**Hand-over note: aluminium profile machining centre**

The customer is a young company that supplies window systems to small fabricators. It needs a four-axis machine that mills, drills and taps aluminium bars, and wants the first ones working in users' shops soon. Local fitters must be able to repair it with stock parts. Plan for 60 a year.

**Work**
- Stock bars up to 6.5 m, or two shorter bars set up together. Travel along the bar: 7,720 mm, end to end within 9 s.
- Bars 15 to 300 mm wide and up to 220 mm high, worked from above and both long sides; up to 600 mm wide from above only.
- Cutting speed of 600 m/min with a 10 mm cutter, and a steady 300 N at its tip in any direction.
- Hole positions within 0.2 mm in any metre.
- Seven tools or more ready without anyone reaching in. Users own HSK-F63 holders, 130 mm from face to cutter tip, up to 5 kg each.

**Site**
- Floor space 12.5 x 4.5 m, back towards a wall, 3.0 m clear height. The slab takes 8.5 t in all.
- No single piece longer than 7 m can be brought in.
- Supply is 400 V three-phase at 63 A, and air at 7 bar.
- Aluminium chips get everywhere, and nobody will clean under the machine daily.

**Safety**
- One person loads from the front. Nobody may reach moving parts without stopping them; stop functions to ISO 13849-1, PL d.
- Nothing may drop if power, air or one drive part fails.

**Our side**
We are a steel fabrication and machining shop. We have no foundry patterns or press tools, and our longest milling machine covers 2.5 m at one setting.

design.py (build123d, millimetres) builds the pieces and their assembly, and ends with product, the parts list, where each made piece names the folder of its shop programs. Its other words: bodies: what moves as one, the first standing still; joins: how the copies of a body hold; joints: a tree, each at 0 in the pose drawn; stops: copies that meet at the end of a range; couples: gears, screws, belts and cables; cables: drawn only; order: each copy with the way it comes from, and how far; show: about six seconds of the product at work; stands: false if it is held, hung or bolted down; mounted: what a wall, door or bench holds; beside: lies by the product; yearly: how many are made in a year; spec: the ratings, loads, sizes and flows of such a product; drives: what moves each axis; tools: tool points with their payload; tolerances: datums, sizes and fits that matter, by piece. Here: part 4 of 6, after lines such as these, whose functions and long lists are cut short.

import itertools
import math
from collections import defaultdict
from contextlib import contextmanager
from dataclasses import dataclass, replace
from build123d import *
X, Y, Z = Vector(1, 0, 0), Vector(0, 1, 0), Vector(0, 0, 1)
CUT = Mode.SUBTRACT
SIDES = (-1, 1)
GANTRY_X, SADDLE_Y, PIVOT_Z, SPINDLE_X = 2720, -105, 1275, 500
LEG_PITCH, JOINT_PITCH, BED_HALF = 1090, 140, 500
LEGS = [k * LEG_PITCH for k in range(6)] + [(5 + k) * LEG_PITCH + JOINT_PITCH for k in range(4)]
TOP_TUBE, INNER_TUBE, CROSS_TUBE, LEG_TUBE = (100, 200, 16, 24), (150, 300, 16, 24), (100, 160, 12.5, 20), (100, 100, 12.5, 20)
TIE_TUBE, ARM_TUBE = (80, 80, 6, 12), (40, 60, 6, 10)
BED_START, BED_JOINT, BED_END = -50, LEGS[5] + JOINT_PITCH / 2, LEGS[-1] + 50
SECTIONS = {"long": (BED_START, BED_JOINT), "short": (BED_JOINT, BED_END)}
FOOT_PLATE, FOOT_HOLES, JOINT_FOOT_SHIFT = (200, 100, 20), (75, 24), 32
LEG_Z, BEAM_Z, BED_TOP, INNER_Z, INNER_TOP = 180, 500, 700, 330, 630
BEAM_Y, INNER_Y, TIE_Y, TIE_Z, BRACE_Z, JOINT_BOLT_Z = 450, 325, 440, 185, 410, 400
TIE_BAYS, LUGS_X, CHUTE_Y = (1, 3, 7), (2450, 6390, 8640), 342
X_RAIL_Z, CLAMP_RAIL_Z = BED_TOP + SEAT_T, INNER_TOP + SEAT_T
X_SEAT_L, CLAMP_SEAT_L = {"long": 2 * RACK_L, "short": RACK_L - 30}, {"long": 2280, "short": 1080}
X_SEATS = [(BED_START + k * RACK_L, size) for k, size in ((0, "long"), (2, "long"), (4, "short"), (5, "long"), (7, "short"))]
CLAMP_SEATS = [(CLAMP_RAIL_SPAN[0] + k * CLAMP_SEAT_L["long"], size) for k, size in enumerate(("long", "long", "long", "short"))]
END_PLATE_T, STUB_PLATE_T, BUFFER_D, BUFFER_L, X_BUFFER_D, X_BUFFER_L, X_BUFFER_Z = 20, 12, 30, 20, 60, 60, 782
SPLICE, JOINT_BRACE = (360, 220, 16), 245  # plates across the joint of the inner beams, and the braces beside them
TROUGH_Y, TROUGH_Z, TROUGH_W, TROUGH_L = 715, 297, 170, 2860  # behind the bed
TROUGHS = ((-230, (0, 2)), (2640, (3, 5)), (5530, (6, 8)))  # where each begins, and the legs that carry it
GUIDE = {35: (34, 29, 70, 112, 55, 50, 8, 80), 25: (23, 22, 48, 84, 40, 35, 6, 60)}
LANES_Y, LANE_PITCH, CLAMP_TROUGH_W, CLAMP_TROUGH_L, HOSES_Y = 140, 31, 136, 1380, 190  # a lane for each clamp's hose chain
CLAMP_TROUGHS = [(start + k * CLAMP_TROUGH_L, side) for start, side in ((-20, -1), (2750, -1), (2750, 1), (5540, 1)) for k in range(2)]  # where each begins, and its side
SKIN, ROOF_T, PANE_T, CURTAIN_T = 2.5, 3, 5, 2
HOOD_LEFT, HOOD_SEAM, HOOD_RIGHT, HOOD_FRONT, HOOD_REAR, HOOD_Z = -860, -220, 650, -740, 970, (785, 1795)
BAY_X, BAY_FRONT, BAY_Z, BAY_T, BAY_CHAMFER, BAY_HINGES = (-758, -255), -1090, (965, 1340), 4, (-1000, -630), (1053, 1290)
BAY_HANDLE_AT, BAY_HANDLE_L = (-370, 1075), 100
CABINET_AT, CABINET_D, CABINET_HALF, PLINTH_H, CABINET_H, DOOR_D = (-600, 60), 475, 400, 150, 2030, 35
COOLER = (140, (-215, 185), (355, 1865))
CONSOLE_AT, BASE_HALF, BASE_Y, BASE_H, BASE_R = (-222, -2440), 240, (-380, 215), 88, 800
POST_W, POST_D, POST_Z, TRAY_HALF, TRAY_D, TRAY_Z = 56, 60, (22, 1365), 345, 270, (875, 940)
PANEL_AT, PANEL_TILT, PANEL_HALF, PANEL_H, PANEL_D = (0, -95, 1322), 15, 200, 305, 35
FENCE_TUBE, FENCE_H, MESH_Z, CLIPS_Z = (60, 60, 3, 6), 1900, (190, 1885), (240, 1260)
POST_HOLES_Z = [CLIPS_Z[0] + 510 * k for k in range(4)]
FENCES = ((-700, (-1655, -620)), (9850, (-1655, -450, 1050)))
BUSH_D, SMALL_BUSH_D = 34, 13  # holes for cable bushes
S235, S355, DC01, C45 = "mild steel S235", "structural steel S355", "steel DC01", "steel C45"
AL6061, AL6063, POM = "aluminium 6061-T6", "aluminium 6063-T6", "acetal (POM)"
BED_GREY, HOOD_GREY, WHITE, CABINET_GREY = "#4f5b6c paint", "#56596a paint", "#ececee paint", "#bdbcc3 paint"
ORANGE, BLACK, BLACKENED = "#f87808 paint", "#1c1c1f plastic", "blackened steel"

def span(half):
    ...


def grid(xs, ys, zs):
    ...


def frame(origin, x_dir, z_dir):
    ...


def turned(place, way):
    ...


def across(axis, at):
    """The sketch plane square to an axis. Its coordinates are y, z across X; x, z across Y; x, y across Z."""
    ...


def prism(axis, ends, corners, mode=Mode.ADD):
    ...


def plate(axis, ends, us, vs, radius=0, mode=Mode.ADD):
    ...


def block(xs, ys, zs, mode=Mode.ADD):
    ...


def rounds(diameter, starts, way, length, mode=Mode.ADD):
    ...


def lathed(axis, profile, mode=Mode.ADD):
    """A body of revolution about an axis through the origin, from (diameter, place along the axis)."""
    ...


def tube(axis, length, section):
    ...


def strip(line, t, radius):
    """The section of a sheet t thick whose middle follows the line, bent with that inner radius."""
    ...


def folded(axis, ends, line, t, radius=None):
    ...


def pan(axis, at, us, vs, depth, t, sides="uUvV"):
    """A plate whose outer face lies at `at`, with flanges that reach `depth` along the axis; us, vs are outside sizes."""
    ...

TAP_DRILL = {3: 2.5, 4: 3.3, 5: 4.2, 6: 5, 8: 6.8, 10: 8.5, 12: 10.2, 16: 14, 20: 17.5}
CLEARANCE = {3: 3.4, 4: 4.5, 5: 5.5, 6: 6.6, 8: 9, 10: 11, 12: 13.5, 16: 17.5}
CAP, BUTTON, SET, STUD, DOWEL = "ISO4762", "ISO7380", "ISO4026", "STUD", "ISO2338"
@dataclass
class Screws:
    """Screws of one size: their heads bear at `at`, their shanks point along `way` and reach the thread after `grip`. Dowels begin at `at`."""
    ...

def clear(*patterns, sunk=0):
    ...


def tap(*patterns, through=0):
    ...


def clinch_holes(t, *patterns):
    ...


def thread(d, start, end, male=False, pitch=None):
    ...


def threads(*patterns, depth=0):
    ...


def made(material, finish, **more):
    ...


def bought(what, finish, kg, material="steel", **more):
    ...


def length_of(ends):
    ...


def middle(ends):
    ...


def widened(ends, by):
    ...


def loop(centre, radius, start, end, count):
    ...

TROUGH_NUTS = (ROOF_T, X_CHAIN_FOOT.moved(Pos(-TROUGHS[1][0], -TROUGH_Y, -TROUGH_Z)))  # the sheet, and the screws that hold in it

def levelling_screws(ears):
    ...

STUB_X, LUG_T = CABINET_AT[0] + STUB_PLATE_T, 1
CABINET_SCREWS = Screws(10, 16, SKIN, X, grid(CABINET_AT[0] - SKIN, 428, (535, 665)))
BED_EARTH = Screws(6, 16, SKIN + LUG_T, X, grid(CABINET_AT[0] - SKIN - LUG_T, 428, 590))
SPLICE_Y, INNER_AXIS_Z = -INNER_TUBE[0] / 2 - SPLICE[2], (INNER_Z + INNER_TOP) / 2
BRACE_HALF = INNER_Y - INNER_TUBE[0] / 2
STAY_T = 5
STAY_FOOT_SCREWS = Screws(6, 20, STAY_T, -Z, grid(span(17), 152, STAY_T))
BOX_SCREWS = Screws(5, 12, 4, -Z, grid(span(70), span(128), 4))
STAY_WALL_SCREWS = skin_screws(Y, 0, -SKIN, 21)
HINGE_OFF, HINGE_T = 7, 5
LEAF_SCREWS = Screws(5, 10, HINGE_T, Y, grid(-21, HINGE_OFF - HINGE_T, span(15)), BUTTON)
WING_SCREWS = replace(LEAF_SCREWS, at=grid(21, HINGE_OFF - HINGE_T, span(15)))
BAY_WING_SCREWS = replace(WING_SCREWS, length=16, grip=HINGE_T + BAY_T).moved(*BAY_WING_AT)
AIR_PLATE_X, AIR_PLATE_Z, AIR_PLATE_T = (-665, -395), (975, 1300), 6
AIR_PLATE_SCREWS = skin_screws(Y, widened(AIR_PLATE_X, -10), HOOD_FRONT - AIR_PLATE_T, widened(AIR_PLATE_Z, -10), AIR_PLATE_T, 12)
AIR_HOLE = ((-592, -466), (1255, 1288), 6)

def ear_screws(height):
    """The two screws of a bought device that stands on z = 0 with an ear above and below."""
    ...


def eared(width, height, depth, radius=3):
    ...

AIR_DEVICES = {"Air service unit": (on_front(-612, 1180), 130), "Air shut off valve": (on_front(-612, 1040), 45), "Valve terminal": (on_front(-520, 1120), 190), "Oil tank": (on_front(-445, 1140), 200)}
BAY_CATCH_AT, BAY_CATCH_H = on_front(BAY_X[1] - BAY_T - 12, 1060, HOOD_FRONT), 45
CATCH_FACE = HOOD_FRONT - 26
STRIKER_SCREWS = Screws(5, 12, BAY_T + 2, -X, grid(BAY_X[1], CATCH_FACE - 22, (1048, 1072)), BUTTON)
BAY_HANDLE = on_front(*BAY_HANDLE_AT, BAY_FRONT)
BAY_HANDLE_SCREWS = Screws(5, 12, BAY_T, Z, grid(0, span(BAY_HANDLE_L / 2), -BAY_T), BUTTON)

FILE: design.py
@made(S235, HOOD_GREY)
def make_hood_stay():
    with BuildPart() as stay:
        folded(X, span(30), [(165, STAY_T / 2), (STAY_T / 2, STAY_T / 2), (STAY_T / 2, 33)], STAY_T)
        clear(STAY_FOOT_SCREWS)
        tap(STAY_WALL_SCREWS, through=STAY_T)
    return stay.part


def bay_line(inset):
    """The bay's wall in plan, so far inside its outer face."""
    (left, right), slant = BAY_X, inset * math.tan(math.atan2(BAY_CHAMFER[1] - BAY_X[0], BAY_CHAMFER[0] - BAY_FRONT) / 2)
    return [(left + inset, HOOD_FRONT - 8), (left + inset, BAY_CHAMFER[0] + slant), (BAY_CHAMFER[1] + slant, BAY_FRONT + inset), (right - inset, BAY_FRONT + inset), (right - inset, HOOD_FRONT)]


@made("acrylic", "clear")
def make_bay_wall():
    with BuildPart() as wall:
        folded(Z, BAY_Z, bay_line(BAY_T / 2), BAY_T, 12)
        clear(BAY_WING_SCREWS, STRIKER_SCREWS, BAY_HANDLE_SCREWS.moved(BAY_HANDLE))
    return wall.part


@made("acrylic", "clear")
def make_bay_lid():
    first, *bends, last = bay_line(0)
    with BuildPart() as lid:
        prism(Z, (0, BAY_T), [first, *((u, v, 12 + BAY_T) for u, v in bends), (last[0], first[1])])
    return lid.part


@bought("bow handle 100 between centres, M5", "#45474d plastic", 0.04, "PA6", threads=threads(BAY_HANDLE_SCREWS))
def make_bay_handle():
    half = BAY_HANDLE_L / 2
    with BuildPart() as handle:
        prism(X, span(10), [(-half - 9, 0), (-half + 9, 0), (-half + 9, 28, 8), (half - 9, 28, 8), (half - 9, 0), (half + 9, 0), (half + 9, 38, 18), (-half - 9, 38, 18)])
        tap(BAY_HANDLE_SCREWS)
    return handle.part


HINGE = "screw-on hinge 50 x 70, black zinc"


@bought(HINGE, BLACK, 0.05, "zinc")
def make_hinge_leaf():
    with BuildPart() as leaf:
        block((-35, -6.5), (HINGE_OFF - HINGE_T, HINGE_OFF), span(25))
        for side in SIDES:
            rounds(12, (0, 0, side * 25), Z * -side, 12.4)
            block((-8, 0), (HINGE_OFF - HINGE_T, HINGE_OFF - 1.5), (side * 12.6, side * 25))
        rounds(5, (0, 0, -20), Z, 40)
        clear(LEAF_SCREWS)
    return leaf.part


@bought(HINGE, BLACK, 0.045, "zinc")
def make_hinge_wing():
    with BuildPart() as wing:
        block((6.5, 35), (HINGE_OFF - HINGE_T, HINGE_OFF), span(25))
        rounds(12, (0, 0, -12.5), Z, 25)
        block((0, 8), (HINGE_OFF - HINGE_T, HINGE_OFF - 1.5), span(12.5))
        rounds(5.1, (0, 0, -13), Z, 26, CUT)
        clear(WING_SCREWS)
    return wing.part


MAGNET_CATCH = "magnet catch, 60 N, with its steel striker"


@bought(MAGNET_CATCH, BLACK, 0.04, "PA6")
def make_bay_catch():
    with BuildPart() as catch:  # the gantry's hardest stop, 14 m/s2 on the left shock absorbers, pulls at it with about 22 N
        eared(22, BAY_CATCH_H, HOOD_FRONT - CATCH_FACE)
    return catch.part


@bought(MAGNET_CATCH, "zinc steel", 0.035)
def make_catch_striker():
    x, y = BAY_X[1] - BAY_T - 1, CATCH_FACE - 1
    with BuildPart() as striker:
        folded(Z, (1038, 1082), [(x - 22, y), (x, y), (x, y - 32)], 2)
        clear(STRIKER_SCREWS)
    return striker.part


@made(AL6061, "black anodised aluminium")
def make_air_plate():
    ys = (HOOD_FRONT - AIR_PLATE_T, HOOD_FRONT)
    with BuildPart() as mount:
        plate(Y, ys, AIR_PLATE_X, AIR_PLATE_Z, 6)
        plate(Y, ys, *AIR_HOLE, CUT)
        clear(AIR_PLATE_SCREWS)
        tap(*(ear_screws(height).moved(place) for place, height in AIR_DEVICES.values()), through=AIR_PLATE_T)
    return mount.part


@bought("filter regulator G1/2 with gauge and pressure switch", "#d8d8dc plastic", 0.8, "aluminium")
def make_air_service_unit():
    with BuildPart() as unit:
        eared(56, 130, 20)
        block(span(32), (-10, 40), (10, 72))
        rounds(44, (0, -9, 42), -Y, 52)
        rounds(36, (0, 39, 42), Y, 24)
        rounds(42, (0, 15, 71), Z, 20)
    return unit.part


@bought("lockable shut-off valve G1/2", "#e8c418 plastic", 0.3, "aluminium")
def make_air_shut_off_valve():
    with BuildPart() as valve:
        eared(50, 45, 50)
        block(span(38), span(9), (49, 70))
    return valve.part


@bought("valve terminal 24 V: four 5/2 valves, a spring-return 3/2 for the Z brakes, and an input for the pressure switch", "aluminium", 1.3, "aluminium")
def make_valve_terminal():
    with BuildPart() as terminal:
        eared(70, 190, 35)
        with Locations(*((0, 36 * k - 72, 55) for k in range(5))):
            Box(62, 28, 42)
    return terminal.part


@bought("minimum-quantity lubrication unit with 1 l tank and metering pump", "#efece4 plastic", 1.4, "PP")
def make_oil_tank():
    with BuildPart() as tank:
        eared(56, 200, 14)
        rounds(64, (0, -30, 44), Y, 120)
        rounds(30, (0, 89, 50), Y, 9)
        block(span(26), (-96, -29), (10, 70))
    return tank.part


# ================================================================ junction box and interface board, in the box's frame

BOX = "polycarbonate junction box 160 x 240 x 66, IP65, with eight M16 entries"
BOX_HALF, BOX_H, BOARD_HALF, BOARD_Z, BOARD_T = (80, 120), 62, (68, 45), 12, 1.6
BOARD_SCREWS = Screws(3, 8, BOARD_T, -Z, grid(span(BOARD_HALF[0] - 5), span(BOARD_HALF[1] - 5), BOARD_Z + BOARD_T))
BOX_LID_SCREWS = Screws(4, 12, 4, -Z, grid(span(BOX_HALF[0] - 8), span(BOX_HALF[1] - 8), BOX_H + 4))
GLAND_Z, BOX_END_T = 35, 8
# lead: upper (1) or lower (-1) edge, its plug's place on the board, its gland's place in the box
LEADS = {"shutter open": (1, -46, -48), "spindle": (1, -21, -24), "valves": (1, 13, 12), "magazine out": (1, 40, 36),
         "supply": (-1, -51, -48), "controller": (-1, -13, -12), "magazine in": (-1, 27, 24), "drag pin": (-1, 46.5, 48)}
GLANDS_AT = [frame((x, edge * BOX_HALF[1], GLAND_Z), X, Y * edge) for edge, _, x in LEADS.values()]
GLAND_THREADS = [thread(16, place.position, place.position - turned(place, Z) * BOX_END_T, pitch=1.5) for place in GLANDS_AT]


@bought(BOX, "#c9cacc plastic", 0.4, "PC", threads=threads(BOARD_SCREWS, BOX_LID_SCREWS) + GLAND_THREADS)
def make_junction_box():
    with BuildPart() as box:
        plate(Z, (0, BOX_H), span(BOX_HALF[0]), span(BOX_HALF[1]), 8)
        plate(Z, (0, 4), span(BOX_HALF[0] - 2), span(BOX_HALF[1] + 16), 5)
        plate(Z, (3, BOX_H), span(BOX_HALF[0] - 3), span(BOX_HALF[1] - BOX_END_T), 5, CUT)
        rounds(12, BOX_LID_SCREWS.down(4), -Z, BOX_H - 1)
        rounds(7, BOARD_SCREWS.down(BOARD_T), -Z, BOARD_Z - 1)
        for place in GLANDS_AT:
            rounds(16, place.position, -turned(place, Z), BOX_END_T, CUT)
        clear(BOX_SCREWS)
        tap(BOARD_SCREWS, BOX_LID_SCREWS)
    return box.part


@bought("cable gland M16 x 1.5 with strain relief, for 4.5 to 10 mm", "#8e8e96 plastic", 0.008, "PA6", threads=[thread(16, (0, 0, 0), (0, 0, -8), male=True, pitch=1.5)])
def make_cable_gland():
    with BuildPart() as gland:
        lathed(Z, [(10.2, -8), (16, -8), (16, 7), (20, 7), (20, 20), (15, 25), (10.2, 25)])
        prism(Z, (0, 3.5), loop((0, 0), 11, 30, 330, 5))
        rounds(10.2, (0, 0, 0), Z, 4, CUT)
    return gland.part


@bought("earthing ring lug M6 for 10 mm2, toothed", "zinc steel", 0.005, "copper")
def make_earth_lug():
    with BuildPart() as lug:
        rounds(12, (0, 0, 0), Z, LUG_T)
        block(span(3), (0, 20), (0, LUG_T))
        rounds(7, (0, 9, 4), Y, 11)
        rounds(6.4, (0, 0, 0), Z, LUG_T, CUT)
    return lug.part


@bought("lid with its gasket for the " + BOX, "#c9cacc plastic", 0.15, "PC")
def make_box_lid():
    with BuildPart() as lid:
        plate(Z, (BOX_H, BOX_H + 4), span(BOX_HALF[0]), span(BOX_HALF[1]), 8)
        clear(BOX_LID_SCREWS)
    return lid.part


@made("FR4", "green")
def make_interface_board():
    with BuildPart() as board:
        plate(Z, (0, BOARD_T), span(BOARD_HALF[0]), span(BOARD_HALF[1]))
        rounds(3.2, [Vector(p.X, p.Y, 0) for p in BOARD_SCREWS.at], Z, BOARD_T, CUT)
    return board.part


# ================================================================ cabinet: x = 0 is its back, which faces the bed

CABINET = Pos(*CABINET_AT, 0)
SHELL_X, SHELL_Z, MOUNT_X = DOOR_D + 3 - CABINET_D, (PLINTH_H + 3, CABINET_H - 3), -25
DOOR_HINGE_AT = [Pos(SHELL_X - 1.5, CABINET_HALF + HINGE_OFF, z) * Rot(0, 0, 180) for z in (380, 1090, 1800)]
COOLER_SCREWS = Screws(8, 16, SKIN, -X, grid(SKIN - CABINET_D, widened(COOLER[1], -40), widened(COOLER[2], -40)))
COOLER_HOLE = 10  # ISO 273 coarse, for the long pitch of the cooler's threads
DOOR_LEAF_SCREWS, DOOR_WING_SCREWS = (replace(screws, length=16, grip=HINGE_T + SKIN) for screws in (LEAF_SCREWS, WING_SCREWS))
HINGE_BLOCK_T = 8
DOOR_EARTH = Screws(6, 10, SKIN + LUG_T, X, grid(-CABINET_D, 300, 760), BUTTON)
GROMMET_AT, AIR_GROMMETS_AT = (-210, -CABINET_HALF, 290), grid((-70, -125, -180), CABINET_HALF, 330)
TIE_RAILS_X, TIE_RAIL_T = (-400, -45), 5
TIE_RAIL_SCREWS = Screws(6, 8, SKIN, Y, grid(0, -CABINET_HALF, (240, 1090, 1940)), BUTTON)
FLOOR_HOLE = ((-330, -90), span(170), 15)


def on_mount(y, z):
    return frame((MOUNT_X, y, z), -Y, -X)


# name: (width, height, depth), places
CONTROLS = {
    "Servo drive": ((75, 260, 220), [on_mount(-280 + 85 * k, 1150) for k in range(4)]),
    "Spindle inverter": ((180, 330, 230), [on_mount(200, 1150)]),
    "Power supply": ((80, 125, 125), [on_mount(-270, 1560)]),
    "Controller": ((220, 110, 95), [on_mount(-70, 1560)]),
    "Branch fuses": ((70, 90, 80), [on_mount(-270, 1790)]),
    "Safety relay": ((90, 110, 115), [on_mount(110, 1560)]),
    "Braking resistor": ((80, 220, 45), [on_mount(260, 1740)]),
    "Contactor": ((55, 110, 120), [on_mount(y, 700) for y in (125, 240)]),
    "Drive breaker": ((54, 90, 80), [on_mount(10, 700)]),
    "Main switch": ((90, 110, 100), [on_mount(-270, 700)]),
    "Circuit breaker": ((36, 90, 70), [on_mount(-198, 700)]),
    "Earth bar": ((64, 30, 30), [on_mount(308, 800)]),
    "Mains filter": ((80, 260, 150), [on_mount(-130, 700)]),
    "Clamp valves": ((200, 70, 90), [on_mount(228, 430)]),
    "Closing regulator": ((45, 70, 70), [on_mount(60, 400)]),
}
SOCKETS_AT = [frame((-301, -CABINET_HALF, z), Z, -Y) for z in (1500, 1558)]
HAND_CONTROL_AT, HAND_CONTROL_H = frame((-160, -CABINET_HALF, 1130), X, -Y), 150
DOOR_HANDLE_AT, DOOR_HANDLE_H = frame((-CABINET_D, 45 - CABINET_HALF, 1090), -Y, -X), 130
KEEPER_X, LATCH_OPEN, CAM_T = (SHELL_X + 4, SHELL_X + 9), 90, 4
CAM_Z = CABINET_D + KEEPER_X[1]
CAM_SCREW = Screws(6, 10, 0.5, Z, grid(0, 0, -CAM_Z - CAM_T))
SWITCH_HANDLE_AT, SWITCH_HANDLE_H = frame((-CABINET_D, -250, 700), -Y, -X), 60
AIR_INLET = {name: (frame((x, CABINET_HALF, z), -X, Y), height) for name, x, z, height in (  # on the rear wall
    ("Air shut off valve", -280, 495, AIR_DEVICES["Air shut off valve"][1]), ("Air service unit", -190, 480, AIR_DEVICES["Air service unit"][1]), ("Dump valve", -100, 495, 90))}
SHELL_NUTS = (SKIN, ear_screws(28).moved(*SOCKETS_AT), ear_screws(HAND_CONTROL_H).moved(HAND_CONTROL_AT), *(ear_screws(height).moved(place) for place, height in AIR_INLET.values()))
MOUNT_NUTS = (3, *(ear_screws(size[1]).moved(*places) for size, places in CONTROLS.values()))
DOOR_NUTS = (SKIN, ear_screws(DOOR_HANDLE_H).moved(DOOR_HANDLE_AT), ear_screws(SWITCH_HANDLE_H).moved(SWITCH_HANDLE_AT))
DOOR_EDGE, DOOR_Z, FRAME_W, GASKET = DOOR_D - CABINET_D, widened(SHELL_Z, -3), 25, (9, 4.5)  # the shut door squeezes the gasket to 3, with 330 N at the latch


@made(S235, "#3c3f50 paint")
def make_plinth_half():
    x, y = 6 - CABINET_D, CABINET_HALF - 1.5
    with BuildPart() as plinth:  # two halves leave a gap at the back for the cables
        folded(Z, span(PLINTH_H / 2), [(x, 0), (x, y), (-1.5, y), (-1.5, 190)], 3)
    return plinth.part


@made(S235, CABINET_GREY)
def make_cabinet_floor():
    with BuildPart() as floor:
        plate(Z, (0, 3), (3 - CABINET_D, 0), span(CABINET_HALF), 5)
        plate(Z, (0, 3), *FLOOR_HOLE, CUT)
    return floor.part


@bought("self-adhesive foam cable entry 270 x 370 x 20, slit and pierced at fitting", "black rubber", 0.12, "foam")
def make_cable_entry():
    xs, ys, zs = widened(FLOOR_HOLE[0], 15), widened(FLOOR_HOLE[1], 15), (SHELL_Z[0], SHELL_Z[0] + 20)
    with BuildPart() as pad:  # closes round each cable that passes the floor
        plate(Z, zs, xs, ys, 10)
        for lead in CABLES:
            spots = [Vector(p) - CABINET.position for _, p, _ in lead["through"]]
            for a, b in zip(spots, spots[1:]):
                if (a.Z < zs[0]) != (b.Z < zs[0]) and xs[0] < a.X < xs[1] and ys[0] < a.Y < ys[1]:
                    rounds(lead["d"], (a.X, a.Y, zs[0]), Z, length_of(zs), CUT)
    return pad.part


@made(S235, CABINET_GREY)
def make_cabinet_roof():
    with BuildPart() as roof:
        plate(Z, (0, 3), (-CABINET_D, 0), span(CABINET_HALF), 5)
    return roof.part


@made(DC01, CABINET_GREY)
def make_cabinet_shell():
    x, y = -SKIN / 2, CABINET_HALF - SKIN / 2
    with BuildPart() as shell:
        folded(Z, SHELL_Z, [(SHELL_X, -y), (x, -y), (x, y), (SHELL_X, y)], SKIN)
        rounds(25, GROMMET_AT, Y, SKIN, CUT)
        rounds(25, AIR_GROMMETS_AT, -Y, SKIN, CUT)
        rounds(18, [place.position for place in SOCKETS_AT], Y, SKIN, CUT)
        clear(DOOR_LEAF_SCREWS.moved(*DOOR_HINGE_AT), CABINET_SCREWS.moved(CABINET.inverse()), BED_EARTH.moved(CABINET.inverse()))
        clear(TIE_RAIL_SCREWS.moved(*(Pos(x, 0, 0) for x in TIE_RAILS_X)))
        clinch_holes(*SHELL_NUTS)
    return shell.part


@made(S235, CABINET_GREY)
def make_tie_rail():
    ends = (TIE_RAIL_SCREWS.at[0].Z, TIE_RAIL_SCREWS.at[-1].Z)
    with BuildPart() as rail:  # the leads of the side wall are clipped to it
        block(span(10), (SKIN - CABINET_HALF, SKIN + TIE_RAIL_T - CABINET_HALF), widened(ends, 15))
        tap(TIE_RAIL_SCREWS, through=TIE_RAIL_T)
    return rail.part


def rim(xs, ys, zs, width):
    with BuildPart() as ring_of_sheet:
        plate(X, xs, ys, zs)
        plate(X, xs, widened(ys, -width), widened(zs, -width), 5, CUT)
    return ring_of_sheet.part


@made(DC01, CABINET_GREY)
def make_shell_frame():
    return rim((SHELL_X, SHELL_X + SKIN), span(CABINET_HALF - SKIN), SHELL_Z, FRAME_W)  # the gasket shuts on it


@made(DC01, CABINET_GREY)
def make_door_frame():
    return rim((DOOR_EDGE - SKIN, DOOR_EDGE), span(CABINET_HALF - SKIN), widened(DOOR_Z, -SKIN), FRAME_W)  # carries the gasket


@bought("self-adhesive soft EPDM foam strip 9 x 4.5, ASTM D1056 2A0, laid as a frame", "black rubber", 0.04, "foam")
def make_door_gasket():
    return rim((DOOR_EDGE, DOOR_EDGE + GASKET[1]), span(CABINET_HALF - 9), widened(DOOR_Z, -7), GASKET[0])


@made(S235, CABINET_GREY)
def make_hinge_block():
    x, y = DOOR_LEAF_SCREWS.at[0].X, HINGE_OFF + SKIN
    with BuildPart() as backing:  # behind each leaf and wing, for a door of 70 kg; in the hinge's frame
        plate(Y, (y, y + HINGE_BLOCK_T), (x - 9, x + 9), span(25), 3)
        tap(DOOR_LEAF_SCREWS, through=HINGE_BLOCK_T)
    return backing.part


@made(S235, CABINET_GREY)
def make_lock_keeper():
    wall, z = SKIN - CABINET_HALF, DOOR_HANDLE_AT.position.Z
    with BuildPart() as keeper:  # the latch turns in behind it
        prism(X, KEEPER_X, [(wall, z - 45), (wall + 26, z - 20, 6), (wall + 26, z + 20, 6), (wall, z + 45)])
    return keeper.part


@made(S235, CABINET_GREY)
def make_mounting_plate():
    with BuildPart() as mount:
        pan(X, MOUNT_X, span(350), (300, 1950), -MOUNT_X - SKIN, 3, "uU")
        clinch_holes(*MOUNT_NUTS)
    return mount.part


@made(DC01, CABINET_GREY)
def make_cabinet_door():
    with BuildPart() as door:  # its four corners are welded shut with its frame; they are drawn open
        pan(X, -CABINET_D, span(CABINET_HALF), DOOR_Z, DOOR_D, SKIN)
        for zs in ((480, 760), (1460, 1740)):  # air to and from the cooler
            plate(X, (-CABINET_D, SKIN - CABINET_D), widened(COOLER[1], -70), zs, 10, CUT)
        rounds(26, [DOOR_HANDLE_AT.position, SWITCH_HANDLE_AT.position], X, SKIN, CUT)
        rounds(COOLER_HOLE, COOLER_SCREWS.at, COOLER_SCREWS.way, SKIN, CUT)
        clear(DOOR_WING_SCREWS.moved(*DOOR_HINGE_AT), DOOR_EARTH)
        clinch_holes(*DOOR_NUTS)
    return door.part


@bought("cabinet cooling unit 400 V 2~, 1.5 kW of cooling, with its fans", "#b4b3ba paint", 40, threads=threads(COOLER_SCREWS))
def make_cooler():
    depth, ys, zs = COOLER
    face = -CABINET_D - depth
    with BuildPart() as cooler:
        prism(Z, zs, [(-CABINET_D, ys[0]), (-CABINET_D, ys[1]), (face, ys[1], 25), (face, ys[0], 25)])
        with Locations(*((face, middle(ys), z + 30 * k) for z in (470, 1440) for k in range(11))):
            Box(16, length_of(ys) - 90, 14, mode=CUT)
        block((face + 5, face + 55), (ys[0], ys[0] + 6), (1175, 1205), CUT)
        tap(COOLER_SCREWS)
    return cooler.part


DOOR_LOCK = "quarter-turn cabinet lock with detents, key and cam"


@bought(DOOR_LOCK, BLACK, 0.12, "zinc")
def make_door_lock():
    with BuildPart() as lock:
        eared(34, DOOR_HANDLE_H, 10)
        rounds(22, (0, 0, 0), -Z, CAM_Z - 0.1)
        rounds(14.1, (0, 0, 10), -Z, CAM_Z + 10, CUT)
    return lock.part


@bought(DOOR_LOCK, "zinc steel", 0.2, "zinc", threads=threads(CAM_SCREW))
def make_lock_spindle():
    with BuildPart() as spindle:  # with its handle
        lathed(Z, [(0, -CAM_Z), (14, -CAM_Z), (14, 10.1), (22, 10.1), (22, 20), (0, 20)])
        plate(Z, (19, 30), (-100, 14), span(9), 6)
        block(span(4), span(4), (-CAM_Z - CAM_T + 0.5, -CAM_Z))
        tap(CAM_SCREW)
    return spindle.part


@bought("cam for the " + DOOR_LOCK, "zinc steel", 0.03)
def make_lock_cam():
    with BuildPart() as cam:  # on the spindle's square
        plate(Z, (-CAM_Z - CAM_T, -CAM_Z), (-11, 36), span(10), 5)
        block(span(4.05), span(4.05), (-CAM_Z - CAM_T, -CAM_Z), CUT)
        for side in SIDES:  # ramps that draw the door onto its gasket
            prism(X, (12, 36), [(side * 1, -CAM_Z), (side * 10, -CAM_Z), (side * 10, -CAM_Z - 2)], CUT)
    return cam.part


@bought("lockable door-coupling handle for the main switch", "#d42a1e plastic", 0.12, "PA6")
def make_switch_handle():
    with BuildPart() as handle:  # it lets the door open only when the switch is off
        eared(60, SWITCH_HANDLE_H, 14)
        plate(Z, (13, 40), span(8), span(30), 5)
        lathed(Z, [(14, -22), (24, -22), (24, 1), (0, 1), (0, -4), (14, -4)])
    return handle.part


@bought("panel socket, USB or network, with flap", BLACK, 0.03, "PA6")
def make_panel_socket():
    with BuildPart() as socket:
        eared(26, 28, 10, 2)
    return socket.part


@bought("hand control with enabling switch and stop button, in its holder", "#a9adb8 plastic", 0.7, "ABS")
def make_hand_control():
    with BuildPart() as control:
        eared(76, HAND_CONTROL_H, 45, 18)
        rounds(42, (0, -22, 44), Z, 12)
        rounds(16, grid(span(20), 22, 44), Z, 9)
        rounds(26, (0, 52, 44), Z, 16)
    return control.part


@bought("cable grommet 25", "#8e8e96 plastic", 0.01, "rubber")
def make_grommet():
    with BuildPart() as grommet:
        lathed(Y, [(11, -8), (30, -8), (40, 0), (25, 0), (25, SKIN), (26.4, SKIN), (24, SKIN + 3), (11, SKIN + 3)])
    return grommet.part


@bought("snap bush for a 30 mm conduit", "#8e8e96 plastic", 0.01, "rubber")
def make_conduit_bush():
    with BuildPart() as bush:
        lathed(Y, [(31, -4), (42, -4), (42, 0), (BUSH_D, 0), (BUSH_D, 3), (35.4, 3), (33, 6), (31, 6)])
    return bush.part


@bought("ribbed push-in cable bush 13 for 5 to 8 mm", "#8e8e96 plastic", 0.002, "PA6")
def make_cable_bush():
    with BuildPart() as bush:
        lathed(Y, [(8.2, -2), (17, -2), (17, 0), (SMALL_BUSH_D, 0), (SMALL_BUSH_D, 6), (8.2, 6)])
    return bush.part


def control(name):
    width, height, depth = CONTROLS[name][0]
    with BuildPart() as device:
        eared(width, height, depth)
        for side in SIDES:  # terminal rows
            block(span(width / 2 - 5), (side * (height / 2 - 18), side * height / 2), (depth - 20, depth), CUT)
    return device.part


@bought("servo drive for 400 V motors on a 560 V link, 9 A rated, 27 A peak, with safe stop 1, safe position and brake output", "#34373c plastic", 3.5, "aluminium")
def make_servo_drive():
    return control("Servo drive")


@bought("spindle inverter 400 V 15 kW, 32 A, 800 Hz, with heat sink, fan, brake chopper and safe stop 1", "#34373c plastic", 9, "aluminium")
def make_spindle_inverter():
    return control("Spindle inverter")


@bought("power supply 400 V to 24 V 20 A, short-circuit proof", "aluminium", 1.3, "aluminium")
def make_power_supply():
    return control("Power supply")


@bought("CNC controller 24 V with fieldbus and I/O terminals", "#d5d6d8 plastic", 1.5, "ABS")
def make_controller():
    return control("Controller")


@bought("programmable two-channel safety relay 24 V, PL d: instant and delayed outputs, standstill and end-position monitor, monitored reset", "#e8c418 plastic", 0.6, "ABS")
def make_safety_relay():
    return control("Safety relay")


@bought("electronic circuit protector 24 V, eight channels of 1 to 6 A", "#d5d6d8 plastic", 0.3, "ABS")
def make_branch_fuses():
    return control("Branch fuses")


@bought("circuit breaker 400 V, three poles, C40", "#d5d6d8 plastic", 0.4, "PA6")
def make_drive_breaker():
    return control("Drive breaker")


@bought("precision regulator G1/4, set to 0.7 bar and sealed", "aluminium", 0.4, "aluminium")
def make_closing_regulator():
    return control("Closing regulator")


@bought("two-channel monitored dump valve G1/2, 24 V, with soft start, silencer and a check valve in its inlet", "#34373c plastic", 1.1, "aluminium")
def make_dump_valve():
    with BuildPart() as valve:
        eared(56, AIR_INLET["Dump valve"][1], 70)
        rounds(20, (16, 44, 45), Y, 45)  # the silencer
    return valve.part


@bought("braking resistor 40 ohm, 600 W, 15 kW for 2 s", "aluminium", 1.4, "aluminium")
def make_braking_resistor():
    return control("Braking resistor")


@bought("contactor 400 V 65 A, coil 24 V", "#7c8087 plastic", 0.9, "PA6")
def make_contactor():
    return control("Contactor")


@bought("main switch 400 V 63 A with fuses and earth terminal", "#7c8087 plastic", 0.8, "PA6")
def make_main_switch():
    x = CONTROLS["Main switch"][1][0].position.Y - SWITCH_HANDLE_AT.position.Y
    with BuildPart() as switch:
        add(control("Main switch"))
        block((x - 4, x + 4), span(4), (0, CABINET_D + MOUNT_X - 6))  # its shaft reaches the handle on the door
    return switch.part


@bought("circuit breaker 400 V, two poles, C10", "#d5d6d8 plastic", 0.25, "PA6")
def make_circuit_breaker():
    return control("Circuit breaker")


@bought("earth terminal bar for 16 mm2", "brass", 0.25, "brass")
def make_earth_bar():
    with BuildPart() as bar:
        eared(*CONTROLS["Earth bar"][0])
    return bar.part


@bought("mains filter 400 V 63 A", "aluminium", 3, "aluminium")
def make_mains_filter():
    return control("Mains filter")


@bought("valve terminal 24 V: ten 5/2 impulse valves for jaws and stops, eight 3/2 for the rail locks; for each zone a valve from low to full pressure and a pressure switch", "aluminium", 2.4, "aluminium")
def make_clamp_valves():
    return control("Clamp valves")


FLOOR_DUCT_X, FLOOR_DUCT_HALF = (CABINET_AT[0], BED_START), 395
DUCT_EXIT, CONDUIT_X, CONDUIT_Z, BARRIER_CABLE_X = ((-460, -200), (15, 110), 12), -430, 25, -560
RISER_X, CORRIDOR_Y, CORRIDOR_Z = -130, -365, 250  # where cables leave the duct's top, and their way behind the front legs


@made(S235, BED_GREY)
def make_floor_duct():
    y, top = FLOOR_DUCT_HALF - 1.5, LEG_Z - 1.5
    with BuildPart() as duct:
        folded(X, FLOOR_DUCT_X, [(-y, 0), (-y, top), (y, top), (y, 0)], 3)
        plate(Y, (y - 3, y + 3), *DUCT_EXIT, CUT)
        for y, half in ((CORRIDOR_Y, 18), (HOSES_Y, 42)):
            plate(Z, (LEG_Z - 3, LEG_Z), (RISER_X - 15, RISER_X + 15), (y - half, y + half), 6, CUT)
        rounds(BUSH_D, (CONDUIT_X, -FLOOR_DUCT_HALF, CONDUIT_Z), Y, 3, CUT)
        rounds(SMALL_BUSH_D, (BARRIER_CABLE_X, -FLOOR_DUCT_HALF, CONDUIT_Z), Y, 3, CUT)
    return duct.part


@made(S235, "#1c1c1f paint")
def make_chip_guard():
    y = FLOOR_DUCT_HALF - 12
    with BuildPart() as guard:  # stands on the duct and shuts the gap under the rear beam
        plate(Y, (y, y + 3), widened(FLOOR_DUCT_X, -2), (LEG_Z, BEAM_Z))
    return guard.part


# ================================================================ console, about its post

CONSOLE = Pos(*CONSOLE_AT, 0)
PANEL = Pos(PANEL_AT) * Rot(-PANEL_TILT, 0, 0)
BALLAST_Z, SCREEN_Z, SCREEN_BACK, BRACKET_T = (10, POST_Z[0]), (75, PANEL_H - 2), 45, 6
POST_FOOT_SCREWS = Screws(8, 35, length_of(BALLAST_Z), Z, grid(0, span(19), BALLAST_Z[0]))
TRAY_SCREWS, PANEL_POST_SCREWS = (Screws(6, 70, grip, -Y, grid(span(19), POST_D / 2, z)) for grip, z in ((POST_D + SKIN, TRAY_Z[1] - 15), (POST_D, 1325)))
POST_INLETS, POST_CABLES = grid(span(16), POST_D / 2, 45), grid(span(12.2), -5, POST_Z[1])
VESA_SCREWS = Screws(4, 12, BRACKET_T, -Y, grid(span(37.5), SCREEN_BACK + BRACKET_T, (150, 225)))  # VESA 75
BEZEL_SCREWS = Screws(4, 8, 2, -Y, grid(span(PANEL_HALF - 14), 2, (SCREEN_Z[0] + 10, SCREEN_Z[1] - 14)))
BUTTONS_X, BUTTON_Z, BASE_INLET = (-110, 0, 110), 38, Vector(150, BASE_Y[1], 40)
BASE_LINE = [(BASE_Y[1] - 1, 0), (BASE_Y[1] - 1, BASE_H - 1), (-210, BASE_H - 1, BASE_R), (BASE_Y[0], 11)]
BUTTON_THREAD = [thread(22, (0, 0, 0), (0, 14, 0), male=True, pitch=1)]
SCREEN = "panel computer 24 V with touch screen"


@made(DC01, WHITE)
def make_base_shell():
    with BuildPart() as shell:
        folded(X, span(BASE_HALF), BASE_LINE, 2)
        plate(Z, (BASE_H - 3, BASE_H), span(POST_W / 2 + 0.5), (-POST_D / 2 - 0.5, POST_D / 2 + 2.5), 5, CUT)
        rounds(BUSH_D, BASE_INLET, -Y, 2, CUT)
    return shell.part


@made(S235, WHITE)
def make_base_side():
    under = strip(BASE_LINE, 2, 2)[:4]
    with BuildPart() as side:
        prism(X, span(1.5), [*under, (under[-1][0], 0)])
    return side.part


@made(S235, WHITE)
def make_base_plate():
    with BuildPart() as base:
        plate(Z, BALLAST_Z, span(BASE_HALF - 3), (-290, BASE_Y[1] - 12), 3)
        clear(POST_FOOT_SCREWS)
    return base.part


@made(AL6063, "aluminium")
def make_console_post():
    with BuildPart() as post:
        plate(Z, POST_Z, span(POST_W / 2), span(POST_D / 2), 5)
        block(span(11.5), (-POST_D / 2, 2 - POST_D / 2), POST_Z, CUT)
        for side in SIDES:
            plate(Z, POST_Z, sorted((side * 8, side * 24)), span(24), 3, CUT)
        plate(Z, POST_Z, span(4), span(11), 2, CUT)
        rounds(TAP_DRILL[8], POST_FOOT_SCREWS.down(POST_FOOT_SCREWS.grip), Z, length_of(POST_Z), CUT)
        tap(POST_FOOT_SCREWS)
        rounds(SMALL_BUSH_D, POST_INLETS, -Y, 9, CUT)  # let the cables in
        clear(TRAY_SCREWS, PANEL_POST_SCREWS)
    return post.part


@bought("ribbed end cap for the post, with two cable grommets", BLACK, 0.01, "PA6")
def make_post_cap():
    with BuildPart() as cap:
        plate(Z, (POST_Z[1], POST_Z[1] + 3), span(POST_W / 2), (3 - POST_D / 2, POST_D / 2), 5)
        plate(Z, (POST_Z[1] - 12, POST_Z[1]), span(4), span(11), 2)
        rounds(7.6, POST_CABLES, Z, 3, CUT)
    return cap.part


@bought("self-adhesive cover strip 23 x 2", "#5d6072 plastic", 0.07, "PVC")
def make_post_strip():
    with BuildPart() as cover:
        block(span(11.4), (-POST_D / 2, 2 - POST_D / 2), (BASE_H + 2, 1285))
    return cover.part


TRAY_Y = (-POST_D / 2 - TRAY_D, -POST_D / 2)


@made(DC01, WHITE)
def make_tray():
    with BuildPart() as tray:
        pan(Z, TRAY_Z[0], span(TRAY_HALF), TRAY_Y, length_of(TRAY_Z), SKIN)
        plate(Y, (TRAY_Y[0], TRAY_Y[0] + SKIN), span(230), (TRAY_Z[0] + 18, TRAY_Z[1] - 14), 6, CUT)
        clear(TRAY_SCREWS)
    return tray.part


@made(S235, WHITE)
def make_tray_block():
    with BuildPart() as backing:  # takes the screws when someone leans on the tray
        plate(Y, (TRAY_Y[1] - SKIN - 8, TRAY_Y[1] - SKIN), span(60), (TRAY_Z[0] + 2 * SKIN + 1, TRAY_Z[1] - 1), 3)
        tap(TRAY_SCREWS, through=8)
    return backing.part


@made(S235, "#d4d2d8 paint")
def make_tray_top():
    with BuildPart() as top:
        plate(Z, (TRAY_Z[1], TRAY_Z[1] + 3), span(TRAY_HALF + 25), (TRAY_Y[0] - 15, TRAY_Y[1]), 10)
    return top.part


@bought("wireless industrial keyboard", "#33323a plastic", 0.9, "ABS")
def make_keyboard():
    with BuildPart() as keyboard:
        plate(Z, (0, 14), span(230), span(80), 8)
        with GridLocations(24, 24, 18, 5):
            with Locations((0, 0, 15)):
                Box(19, 19, 8)
    return keyboard.part


@bought("wireless mouse", "#33323a plastic", 0.1, "ABS")
def make_mouse():
    with BuildPart() as mouse:
        prism(X, span(32), [(-55, 0), (55, 0), (55, 18, 10), (-20, 40, 60), (-55, 22, 12)])
    return mouse.part


@bought("wireless barcode reader on its stand", "#2a2c36 plastic", 0.5, "ABS")
def make_barcode_reader():
    with BuildPart() as reader:
        plate(Z, (0, 18), span(38), span(55), 15)
        prism(X, span(18), [(-5, 17), (35, 17), (22, 85, 8), (38, 122, 10), (-58, 112, 6), (-55, 76, 6), (-12, 74, 8)])
    return reader.part


@made(S235, WHITE)
def make_panel_bracket():
    y = -POST_D / 2 - BRACKET_T / 2
    start, end = (Plane(PANEL).from_local_coords((0, SCREEN_BACK + BRACKET_T / 2, z)) for z in (0, 240))
    knee = start + (end - start) * ((y - start.Y) / (end.Y - start.Y))
    with BuildPart() as bracket:
        folded(X, span(50), [(y, 1290), (y, knee.Z), (end.Y, end.Z)], BRACKET_T)
        clear(VESA_SCREWS.moved(PANEL))
        tap(PANEL_POST_SCREWS, through=BRACKET_T)
    return bracket.part


@made(DC01, WHITE)
def make_panel_housing():
    with BuildPart() as housing_pan:
        pan(Y, 0, span(PANEL_HALF), (0, PANEL_H), PANEL_D, 2)
        plate(Y, (0, 2), span(PANEL_HALF - 25), widened(SCREEN_Z, -20), 4, CUT)
        rounds(22.3, grid(BUTTONS_X, 0, BUTTON_Z), Y, 2, CUT)
        clear(BEZEL_SCREWS)
    return housing_pan.part


@bought(SCREEN, BLACK, 4, "aluminium", threads=threads(VESA_SCREWS) + threads(BEZEL_SCREWS))
def make_panel_computer():
    with BuildPart() as computer:
        plate(Y, (-10, 0), span(PANEL_HALF - 2), SCREEN_Z, 6)
        plate(Y, (0, SCREEN_BACK), span(PANEL_HALF - 26), widened(SCREEN_Z, -21), 4)
        plate(Y, (-10, -8), span(PANEL_HALF - 27), widened(SCREEN_Z, -24), 0, CUT)
        tap(VESA_SCREWS)
        tap(BEZEL_SCREWS, through=BEZEL_SCREWS.threaded)
    return computer.part


@bought(SCREEN, "#f3f1ea plastic", 0.3, "glass")
def make_touch_screen():
    with BuildPart() as screen:
        plate(Y, (-9.8, -8), span(PANEL_HALF - 28.5), widened(SCREEN_Z, -25.5))
    return screen.part


@bought("push button 22 mm, 24 V", BLACK, 0.03, "PA6", threads=BUTTON_THREAD)
def make_push_button():
    with BuildPart() as button:
        lathed(Y, [(0, -9), (21, -9), (21, -7), (29, -6), (29, 0), (22, 0), (22, 14), (19, 14), (19, 30), (0, 30)])
    return button.part


@bought("emergency stop button 22 mm, two contacts", "#e2501a plastic", 0.05, "PA6", threads=BUTTON_THREAD)
def make_stop_button():
    with BuildPart() as button:
        lathed(Y, [(0, -32), (30, -31), (38, -26), (38, -19), (22, -17), (22, -3), (52, -2), (52, 0), (22, 0), (22, 14), (19, 14), (19, 30), (0, 30)])
    return button.part


@bought("ring nut M22 x 1 of a panel button", BLACK, 0.003, "PA6", threads=[thread(22, (0, 8, 0), (0, 2, 0), pitch=1)])
def make_button_nut():
    with BuildPart() as nut:
        lathed(Y, [(22, 2), (29, 2), (29, 8), (22, 8)])
    return nut.part


# ================================================================ fences and pedals

FENCE_FOOT, MESH_T, CLIP_T, BARRIER_Z, BARRIER_T = (200, 70, 12), 4, 8, (220, 1560), 28
POST_HALF = FENCE_TUBE[0] / 2
CLIP_SCREW = Screws(6, 20, MESH_T + CLIP_T, X, grid(-POST_HALF - MESH_T - CLIP_T, 0, 0), BUTTON)
BARRIER_SCREWS = Screws(6, 30, 20, X, grid(-POST_HALF - 20, -15, CLIPS_Z))
GAP_T = 2
GAP_SCREWS = Screws(6, 12, GAP_T, X, grid(-POST_HALF - GAP_T, span(15), CLIPS_Z), BUTTON)
RIVET_NUT = (9, 12)
MESH_WIDTHS = [b - a for _, ys in FENCES for a, b in zip(ys, ys[1:])]


@made(S235, WHITE)
def make_fence_foot():
    length, width, thickness = FENCE_FOOT
    with BuildPart() as foot:
        plate(Z, (0, thickness), span(length / 2), span(width / 2), 8)
        rounds(CLEARANCE[12], grid(span(length / 2 - 22), 0, 0), Z, thickness, CUT)
    return foot.part


@made(S235, WHITE)
def make_fence_post():
    with BuildPart() as post:
        tube(Z, FENCE_H - FENCE_FOOT[2], FENCE_TUBE)
        holes = CLIP_SCREW.moved(*(Pos(0, y, z - FENCE_FOOT[2]) for y in span(15) for z in CLIPS_Z))
        for side in (holes, holes.moved(Rot(0, 0, 180))):
            rounds(RIVET_NUT[0], side.down(side.grip), side.way, FENCE_TUBE[2], CUT)
        rounds(RIVET_NUT[0], grid(0, -POST_HALF, [z - FENCE_FOOT[2] for z in POST_HOLES_Z]), Y, FENCE_TUBE[2], CUT)  # for a panel round the corner
    return post.part


@bought("knurled blind rivet nut M6, flush head, for 3 mm walls", "zinc steel", 0.004, threads=[thread(6, (0, 0, 0), (RIVET_NUT[1], 0, 0))])
def make_rivet_nut():
    with BuildPart() as nut:
        rounds(RIVET_NUT[0], (0, 0, 0), X, RIVET_NUT[1])
        rounds(6, (0, 0, 0), X, RIVET_NUT[1], CUT)
    return nut.part

def mesh(width):
    """A panel between posts that stand so far apart; its origin is on the first post's axis."""
    xs, height = (-POST_HALF - MESH_T, -POST_HALF), length_of(MESH_Z)
    columns, rows = round((width - 50) / 85), 9
    pitch_y, pitch_z = (width - 50 + 3) / columns, (height - 4) / rows
    square = lambda y, z, wide, high: Wire.make_polygon([(y, z), (y + wide, z), (y + wide, z + high), (y, z + high)])
    openings = [square(25 + pitch_y * i, MESH_Z[0] + 4 + pitch_z * j, pitch_y - 3, pitch_z - 4) for i in range(columns) for j in range(rows)]
    holes = [Wire.make_circle(CLEARANCE[6] / 2, Plane((y, z, 0))) for y in (15, width - 15) for z in CLIPS_Z]
    with BuildPart() as panel:  # its crossing wires are drawn in one layer
        add(Solid.extrude(across(X, xs[0]) * Face(square(5, MESH_Z[0], width - 10, height), openings + holes), X * MESH_T), clean=False)
    return panel.part


@bought("welded mesh guard panel, 1,025 wide", WHITE, 6)
def make_narrow_mesh():
    return mesh(MESH_WIDTHS[0])


@bought("welded mesh guard panel, 1,195 wide", WHITE, 7)
def make_middle_mesh():
    return mesh(MESH_WIDTHS[1])


@bought("welded mesh guard panel, 1,490 wide", WHITE, 8.5)
def make_wide_mesh():
    return mesh(MESH_WIDTHS[2])


@bought("guard panel clip", "#45474d plastic", 0.02, "PA6")
def make_fence_clip():
    with BuildPart() as clip:
        plate(X, (-POST_HALF - MESH_T - CLIP_T, -POST_HALF - MESH_T), span(11), span(25), 6)
        clear(CLIP_SCREW)
    return clip.part


@made(DC01, WHITE)
def make_gap_panel():
    x, edge = -POST_HALF - GAP_T / 2, FENCES[0][1][-1] - CABINET_AT[1] + CABINET_HALF + 8
    with BuildPart() as panel:  # from the left fence's last post to the cabinet; in that post's frame, turned round
        folded(Z, MESH_Z, [(x, 28), (x, edge), (x + 22, edge)], GAP_T)
        clear(GAP_SCREWS)
    return panel.part


@bought("safety light barrier 24 V, sender or receiver, 1,340 long", "#c9ae3c paint", 1.6, "aluminium")
def make_light_barrier():
    with BuildPart() as barrier:
        plate(Z, BARRIER_Z, (-POST_HALF - BARRIER_T, -POST_HALF), (-29, -1), 5)
        clear(BARRIER_SCREWS, sunk=10)
    return barrier.part


@bought("three-position foot switch 24 V with guard hood: pressed through, it opens the jaws", "#ea5c14 paint", 1.5, "aluminium")
def make_pedal():
    with BuildPart() as pedal:
        prism(Y, span(95), [(-72, 0), (72, 0), (66, 125, 28), (-66, 125, 28)])
        prism(Y, (-95, 50), [(-67, 6), (67, 6), (61, 120, 24), (-61, 120, 24)], CUT)
        prism(X, span(80), [(60, 130), (100, 130), (100, 70)], CUT)
        prism(X, span(38), [(-85, 5), (55, 5), (55, 48), (-85, 30, 6)])
    return pedal.part


# ================================================================ where each copy goes, and in what order

class Plan:
    """Notes each copy's place, body and joins as it is put, and so gives the order of assembly."""

    def __init__(self):
        self.places, self.bodies, self.standard = defaultdict(list), defaultdict(list), {}
        self.joins, self.steps, self.body = [], [], "bed"

    def copy(self, name, place, body=None):
        self.places[name].append(place)
        copy = f"{name}-{len(self.places[name])}"
        self.bodies[body or self.body].append(copy)
        return copy

    def step(self, copies, way, travel):
        route = way if isinstance(way, dict) else {"from": tuple(round(v, 4) for v in way), "travel": travel}
        self.steps.append({"put": copies, **route})

    def join(self, copy, **joins):
        for kind, others in joins.items():
            self.joins += [[copy, other, kind] for other in ([others] if isinstance(others, str) else others)]

    def put(self, name, at, way=Z, travel=200, body=None, **joins):
        """One copy, or one at each of several places; it comes from `way`."""
        copies = [self.copy(name, place, body) for place in (at if isinstance(at, list) else [at])]
        self.step(copies, way, travel)
        for copy in copies:
            self.join(copy, **joins)
        return copies if isinstance(at, list) else copies[0]

    def unit(self, way, travel, *parts):
        """The parts (name, place, body) of one bought unit."""
        copies = [self.copy(*part) for part in parts]
        self.step(copies, way, travel)
        return copies

    def fastener(self, name, standard, places, way, travel, body=None, **joins):
        self.standard[name] = standard
        return self.put(name, places, way, travel, body, **joins)

    def clinch(self, sheet, place, t, *patterns):
        """Presses a nut for each screw into the back of a sheet."""
        for screws in (pattern.moved(place) for pattern in patterns):
            seats = [Plane(p, z_dir=screws.way).location for p in screws.down(screws.grip + t)]
            self.fastener(f"Clinch nut M{screws.d}", f"CLINCH M{screws.d}", seats, screws.way, 15, press=sheet)

    def clinched(self, name, at, nuts, way=Z, travel=200, **joins):
        """Puts a sheet that has first been given its nuts."""
        with self.aside(f"{name.lower()} {len(self.places[name]) + 1} with its nuts", way, travel):
            sheet = self.put(name, at, **joins)
            self.clinch(sheet, at, *nuts)
        return sheet

    def screw(self, screws, *places, body=None, travel=0, way=None):
        screws = screws.moved(*places) if places else screws
        size = f"M{screws.d}x{screws.length}"
        name = {CAP: "Screw", BUTTON: "Button screw", SET: "Set screw"}[screws.kind]
        return self.fastener(f"{name} {size}", f"{screws.kind} {size}", [Plane(p, z_dir=-screws.way).location for p in screws.at], way or -screws.way, travel or screws.length + 10, body)

    def nuts(self, screws, way=None):
        return self.fastener(f"Nut M{screws.d}", f"ISO4032 M{screws.d}", [Plane(p, z_dir=screws.way).location for p in screws.down(screws.grip)], way or screws.way, 30)

    def dowel(self, pins, place, into, body=None, way=None):
        pins = pins.moved(place)
        size = f"{pins.d}x{pins.length}"
        return self.fastener(f"Dowel {size}", f"{DOWEL} {size}", [Plane(p, z_dir=pins.way).location for p in pins.at], way or -pins.way, pins.length + 10, body, press=into)

    def stud_in(self, name, screws, place=Location(), travel=20):
        """A bought piece that is screwed in by its own stud."""
        screws = screws.moved(place)
        return self.put(name, Plane(screws.at[0], z_dir=-screws.way).location, -screws.way, travel)

    def rail(self, name, place, screws, size, blocks, way, travel, caps=False):
        """A rail with its blocks (place along it, body); they are run aside for the screws that lie under them."""
        rail, *runners = self.unit(way, travel, (name, place), *(("X block" if size == 35 else "Guide block", place * Pos(x, 0, 0), body) for x, body in blocks))
        for covered in (False, True):
            some, first = replace(screws, at=[p for p in screws.at if covered == any(abs(p.X - x) < GUIDE[size][3] / 2 + 10 for x, _ in blocks)]), len(self.steps)
            self.screw(some, place)
            if caps:
                self.put("Rail cap", [place * Pos(p.X, 0, 0) for p in some.at], turned(place, Z), 20, press=rail)
        for step in self.steps[first:]:
            step["aside"] = {runner: tuple(round(v) for v in turned(place, X) * 200) for runner in runners}
        return rail

    def device(self, name, place, height):
        copy = self.put(name, place, turned(place, Z), 60)
        self.screw(ear_screws(height), place)
        return copy

    @contextmanager
    def aside(self, name, way, travel=0):
        outer, self.steps = self.steps, []
        yield
        outer.append({"group": name, "steps": self.steps})
        self.steps = outer
        self.step(["@" + name], way, travel)


plan = Plan()
HERE, GANTRY = Location(), Pos(GANTRY_X, 0, 0)
SADDLE = GANTRY * Pos(0, SADDLE_Y, 0)
RAM = SADDLE * Pos(0, 0, PIVOT_Z)
HEAD = RAM * Pos(SPINDLE_X, 0, 0)


def inner_axis(x, side):
    return Pos(x, side * INNER_Y, INNER_AXIS_Z) * Rot(90 - 90 * side, 0, 0)


def weld_section(section):
    start, end = SECTIONS[section]
    numbers = [k for k, x in enumerate(LEGS) if start < x < end]
    legs = {}
    for k in numbers:
        x, jointed = LEGS[k], abs(LEGS[k] - BED_JOINT) < JOINT_PITCH
        places = [Pos(x, side * BEAM_Y, 0) * Rot(0, 0, 180 * (jointed and x < BED_JOINT)) * Pos(JOINT_FOOT_SHIFT * jointed, 0, 0) for side in SIDES]
        feet = plan.put("Joint foot" if jointed else "Foot plate", places)
        for place in places:
            plan.screw(levelling_screws([1] if jointed else SIDES), place)
        cross = plan.put("Cross tube", Pos(x, -BED_HALF, LEG_Z - CROSS_TUBE[1] / 2), weld=feet)
        for side in SIDES:
            legs[k, side] = plan.put("Joint leg" if jointed else "Leg", Pos(x, side * BEAM_Y, LEG_Z), travel=350, weld=cross)
            if jointed:
                plan.put("Joint sleeve", Pos(x, side * BEAM_Y, JOINT_BOLT_Z), X, 120, weld=legs[k, side])
        if k == 0:
            duct = plan.put("Floor duct", HERE, -X, weld=cross)
            plan.put("Chip guard", HERE, weld=duct)
    inner = {side: plan.put(f"Inner beam {section}", inner_axis(start, side), travel=350, weld=[legs[k, side] for k in numbers]) for side in SIDES}
    xs = [LEGS[numbers[0]] + k * LEG_PITCH / 2 for k in range(2 * len(numbers) - 1)]
    xs = [BED_JOINT + math.copysign(max(abs(x - BED_JOINT), JOINT_BRACE), x - BED_JOINT) for x in xs]
    braces = plan.put("Brace", [Pos(x, -BRACE_HALF, BRACE_Z) for x in xs], travel=300, weld=list(inner.values()))
    for x, side in CLAMP_TROUGHS:
        if start < x < end:
            plan.put("Clamp trough", Pos(x, side * LANES_Y, 0), weld=[brace for brace, at in zip(braces, xs) if x < at < x + CLAMP_TROUGH_L])
    for side in SIDES:
        for x, size in CLAMP_SEATS:
            if start <= x < end:
                plan.put(f"Clamp seat {size}", Pos(x + CLAMP_SEAT_L[size] * (side < 0), 0, CLAMP_RAIL_Z) * Rot(0, 0, 90 - 90 * side), weld=inner[side])
        plan.put("Chip plate", [Pos(LEGS[k] + LEG_PITCH / 2, side * CHUTE_Y, INNER_Z) * Rot(0, 0, 90 + 90 * side) for k in numbers[:-1]], Y * -side, 120, weld=inner[side])
        for k in set(numbers) & set(TIE_BAYS):
            plan.put("Fork tie", Pos(LEGS[k] + LEG_TUBE[0] / 2, side * TIE_Y, TIE_Z), Y * side, weld=[legs[k, side], legs[k + 1, side]])
        top = plan.put(f"Top beam {section}", Pos(start, side * BEAM_Y, (BEAM_Z + BED_TOP) / 2), travel=250, weld=[legs[k, side] for k in numbers])
        for x, size in X_SEATS:
            if start <= x < end:
                plan.put(f"{'Front' if side < 0 else 'Rear'} seat {size}", Pos(x, 0, X_RAIL_Z), weld=top)
        outer, out = (start, -1) if section == "long" else (end, 1)
        if side > 0 > out:
            stub = plan.put("Beam stub", Pos(STUB_X, BEAM_Y, (BEAM_Z + BED_TOP) / 2), -X, weld=top)
            plan.put("Stub plate", HERE, -X, weld=stub)
            plan.put("Buffer post", HERE, weld=stub)
        elif out < 0:
            plan.put("Absorber plate", HERE, -X, weld=top)
        else:
            plan.put("End plate", Pos(outer, side * BEAM_Y, 0) * Rot(0, 0, 90 + 90 * out), X * out, weld=top)
        if side < 0:
            plan.put("Lashing lug", [Pos(x - 35, -BEAM_Y - 40, BEAM_Z) for x in LUGS_X if start < x < end], -Y, weld=inner[side])
    for x, carried in TROUGHS:
        if carried[0] in numbers:
            arms = [plan.put("Trough arm", Pos(LEGS[k], BED_HALF, TROUGH_Z - ARM_TUBE[1] / 2), Y, weld=legs[k, 1]) for k in carried]
            plan.clinched("Chain trough", Pos(x, TROUGH_Y, TROUGH_Z), TROUGH_NUTS, weld=arms)
    if section == "long":
        plan.put("Bay panel", Pos(LEG_TUBE[0] / 2, -BEAM_Y - 25, 0), -Y, weld=[legs[0, -1], legs[1, -1]])
    else:
        plan.put("End cover", Pos(end + END_PLATE_T, 0, 0), X, weld=["End plate-1", "End plate-2"])
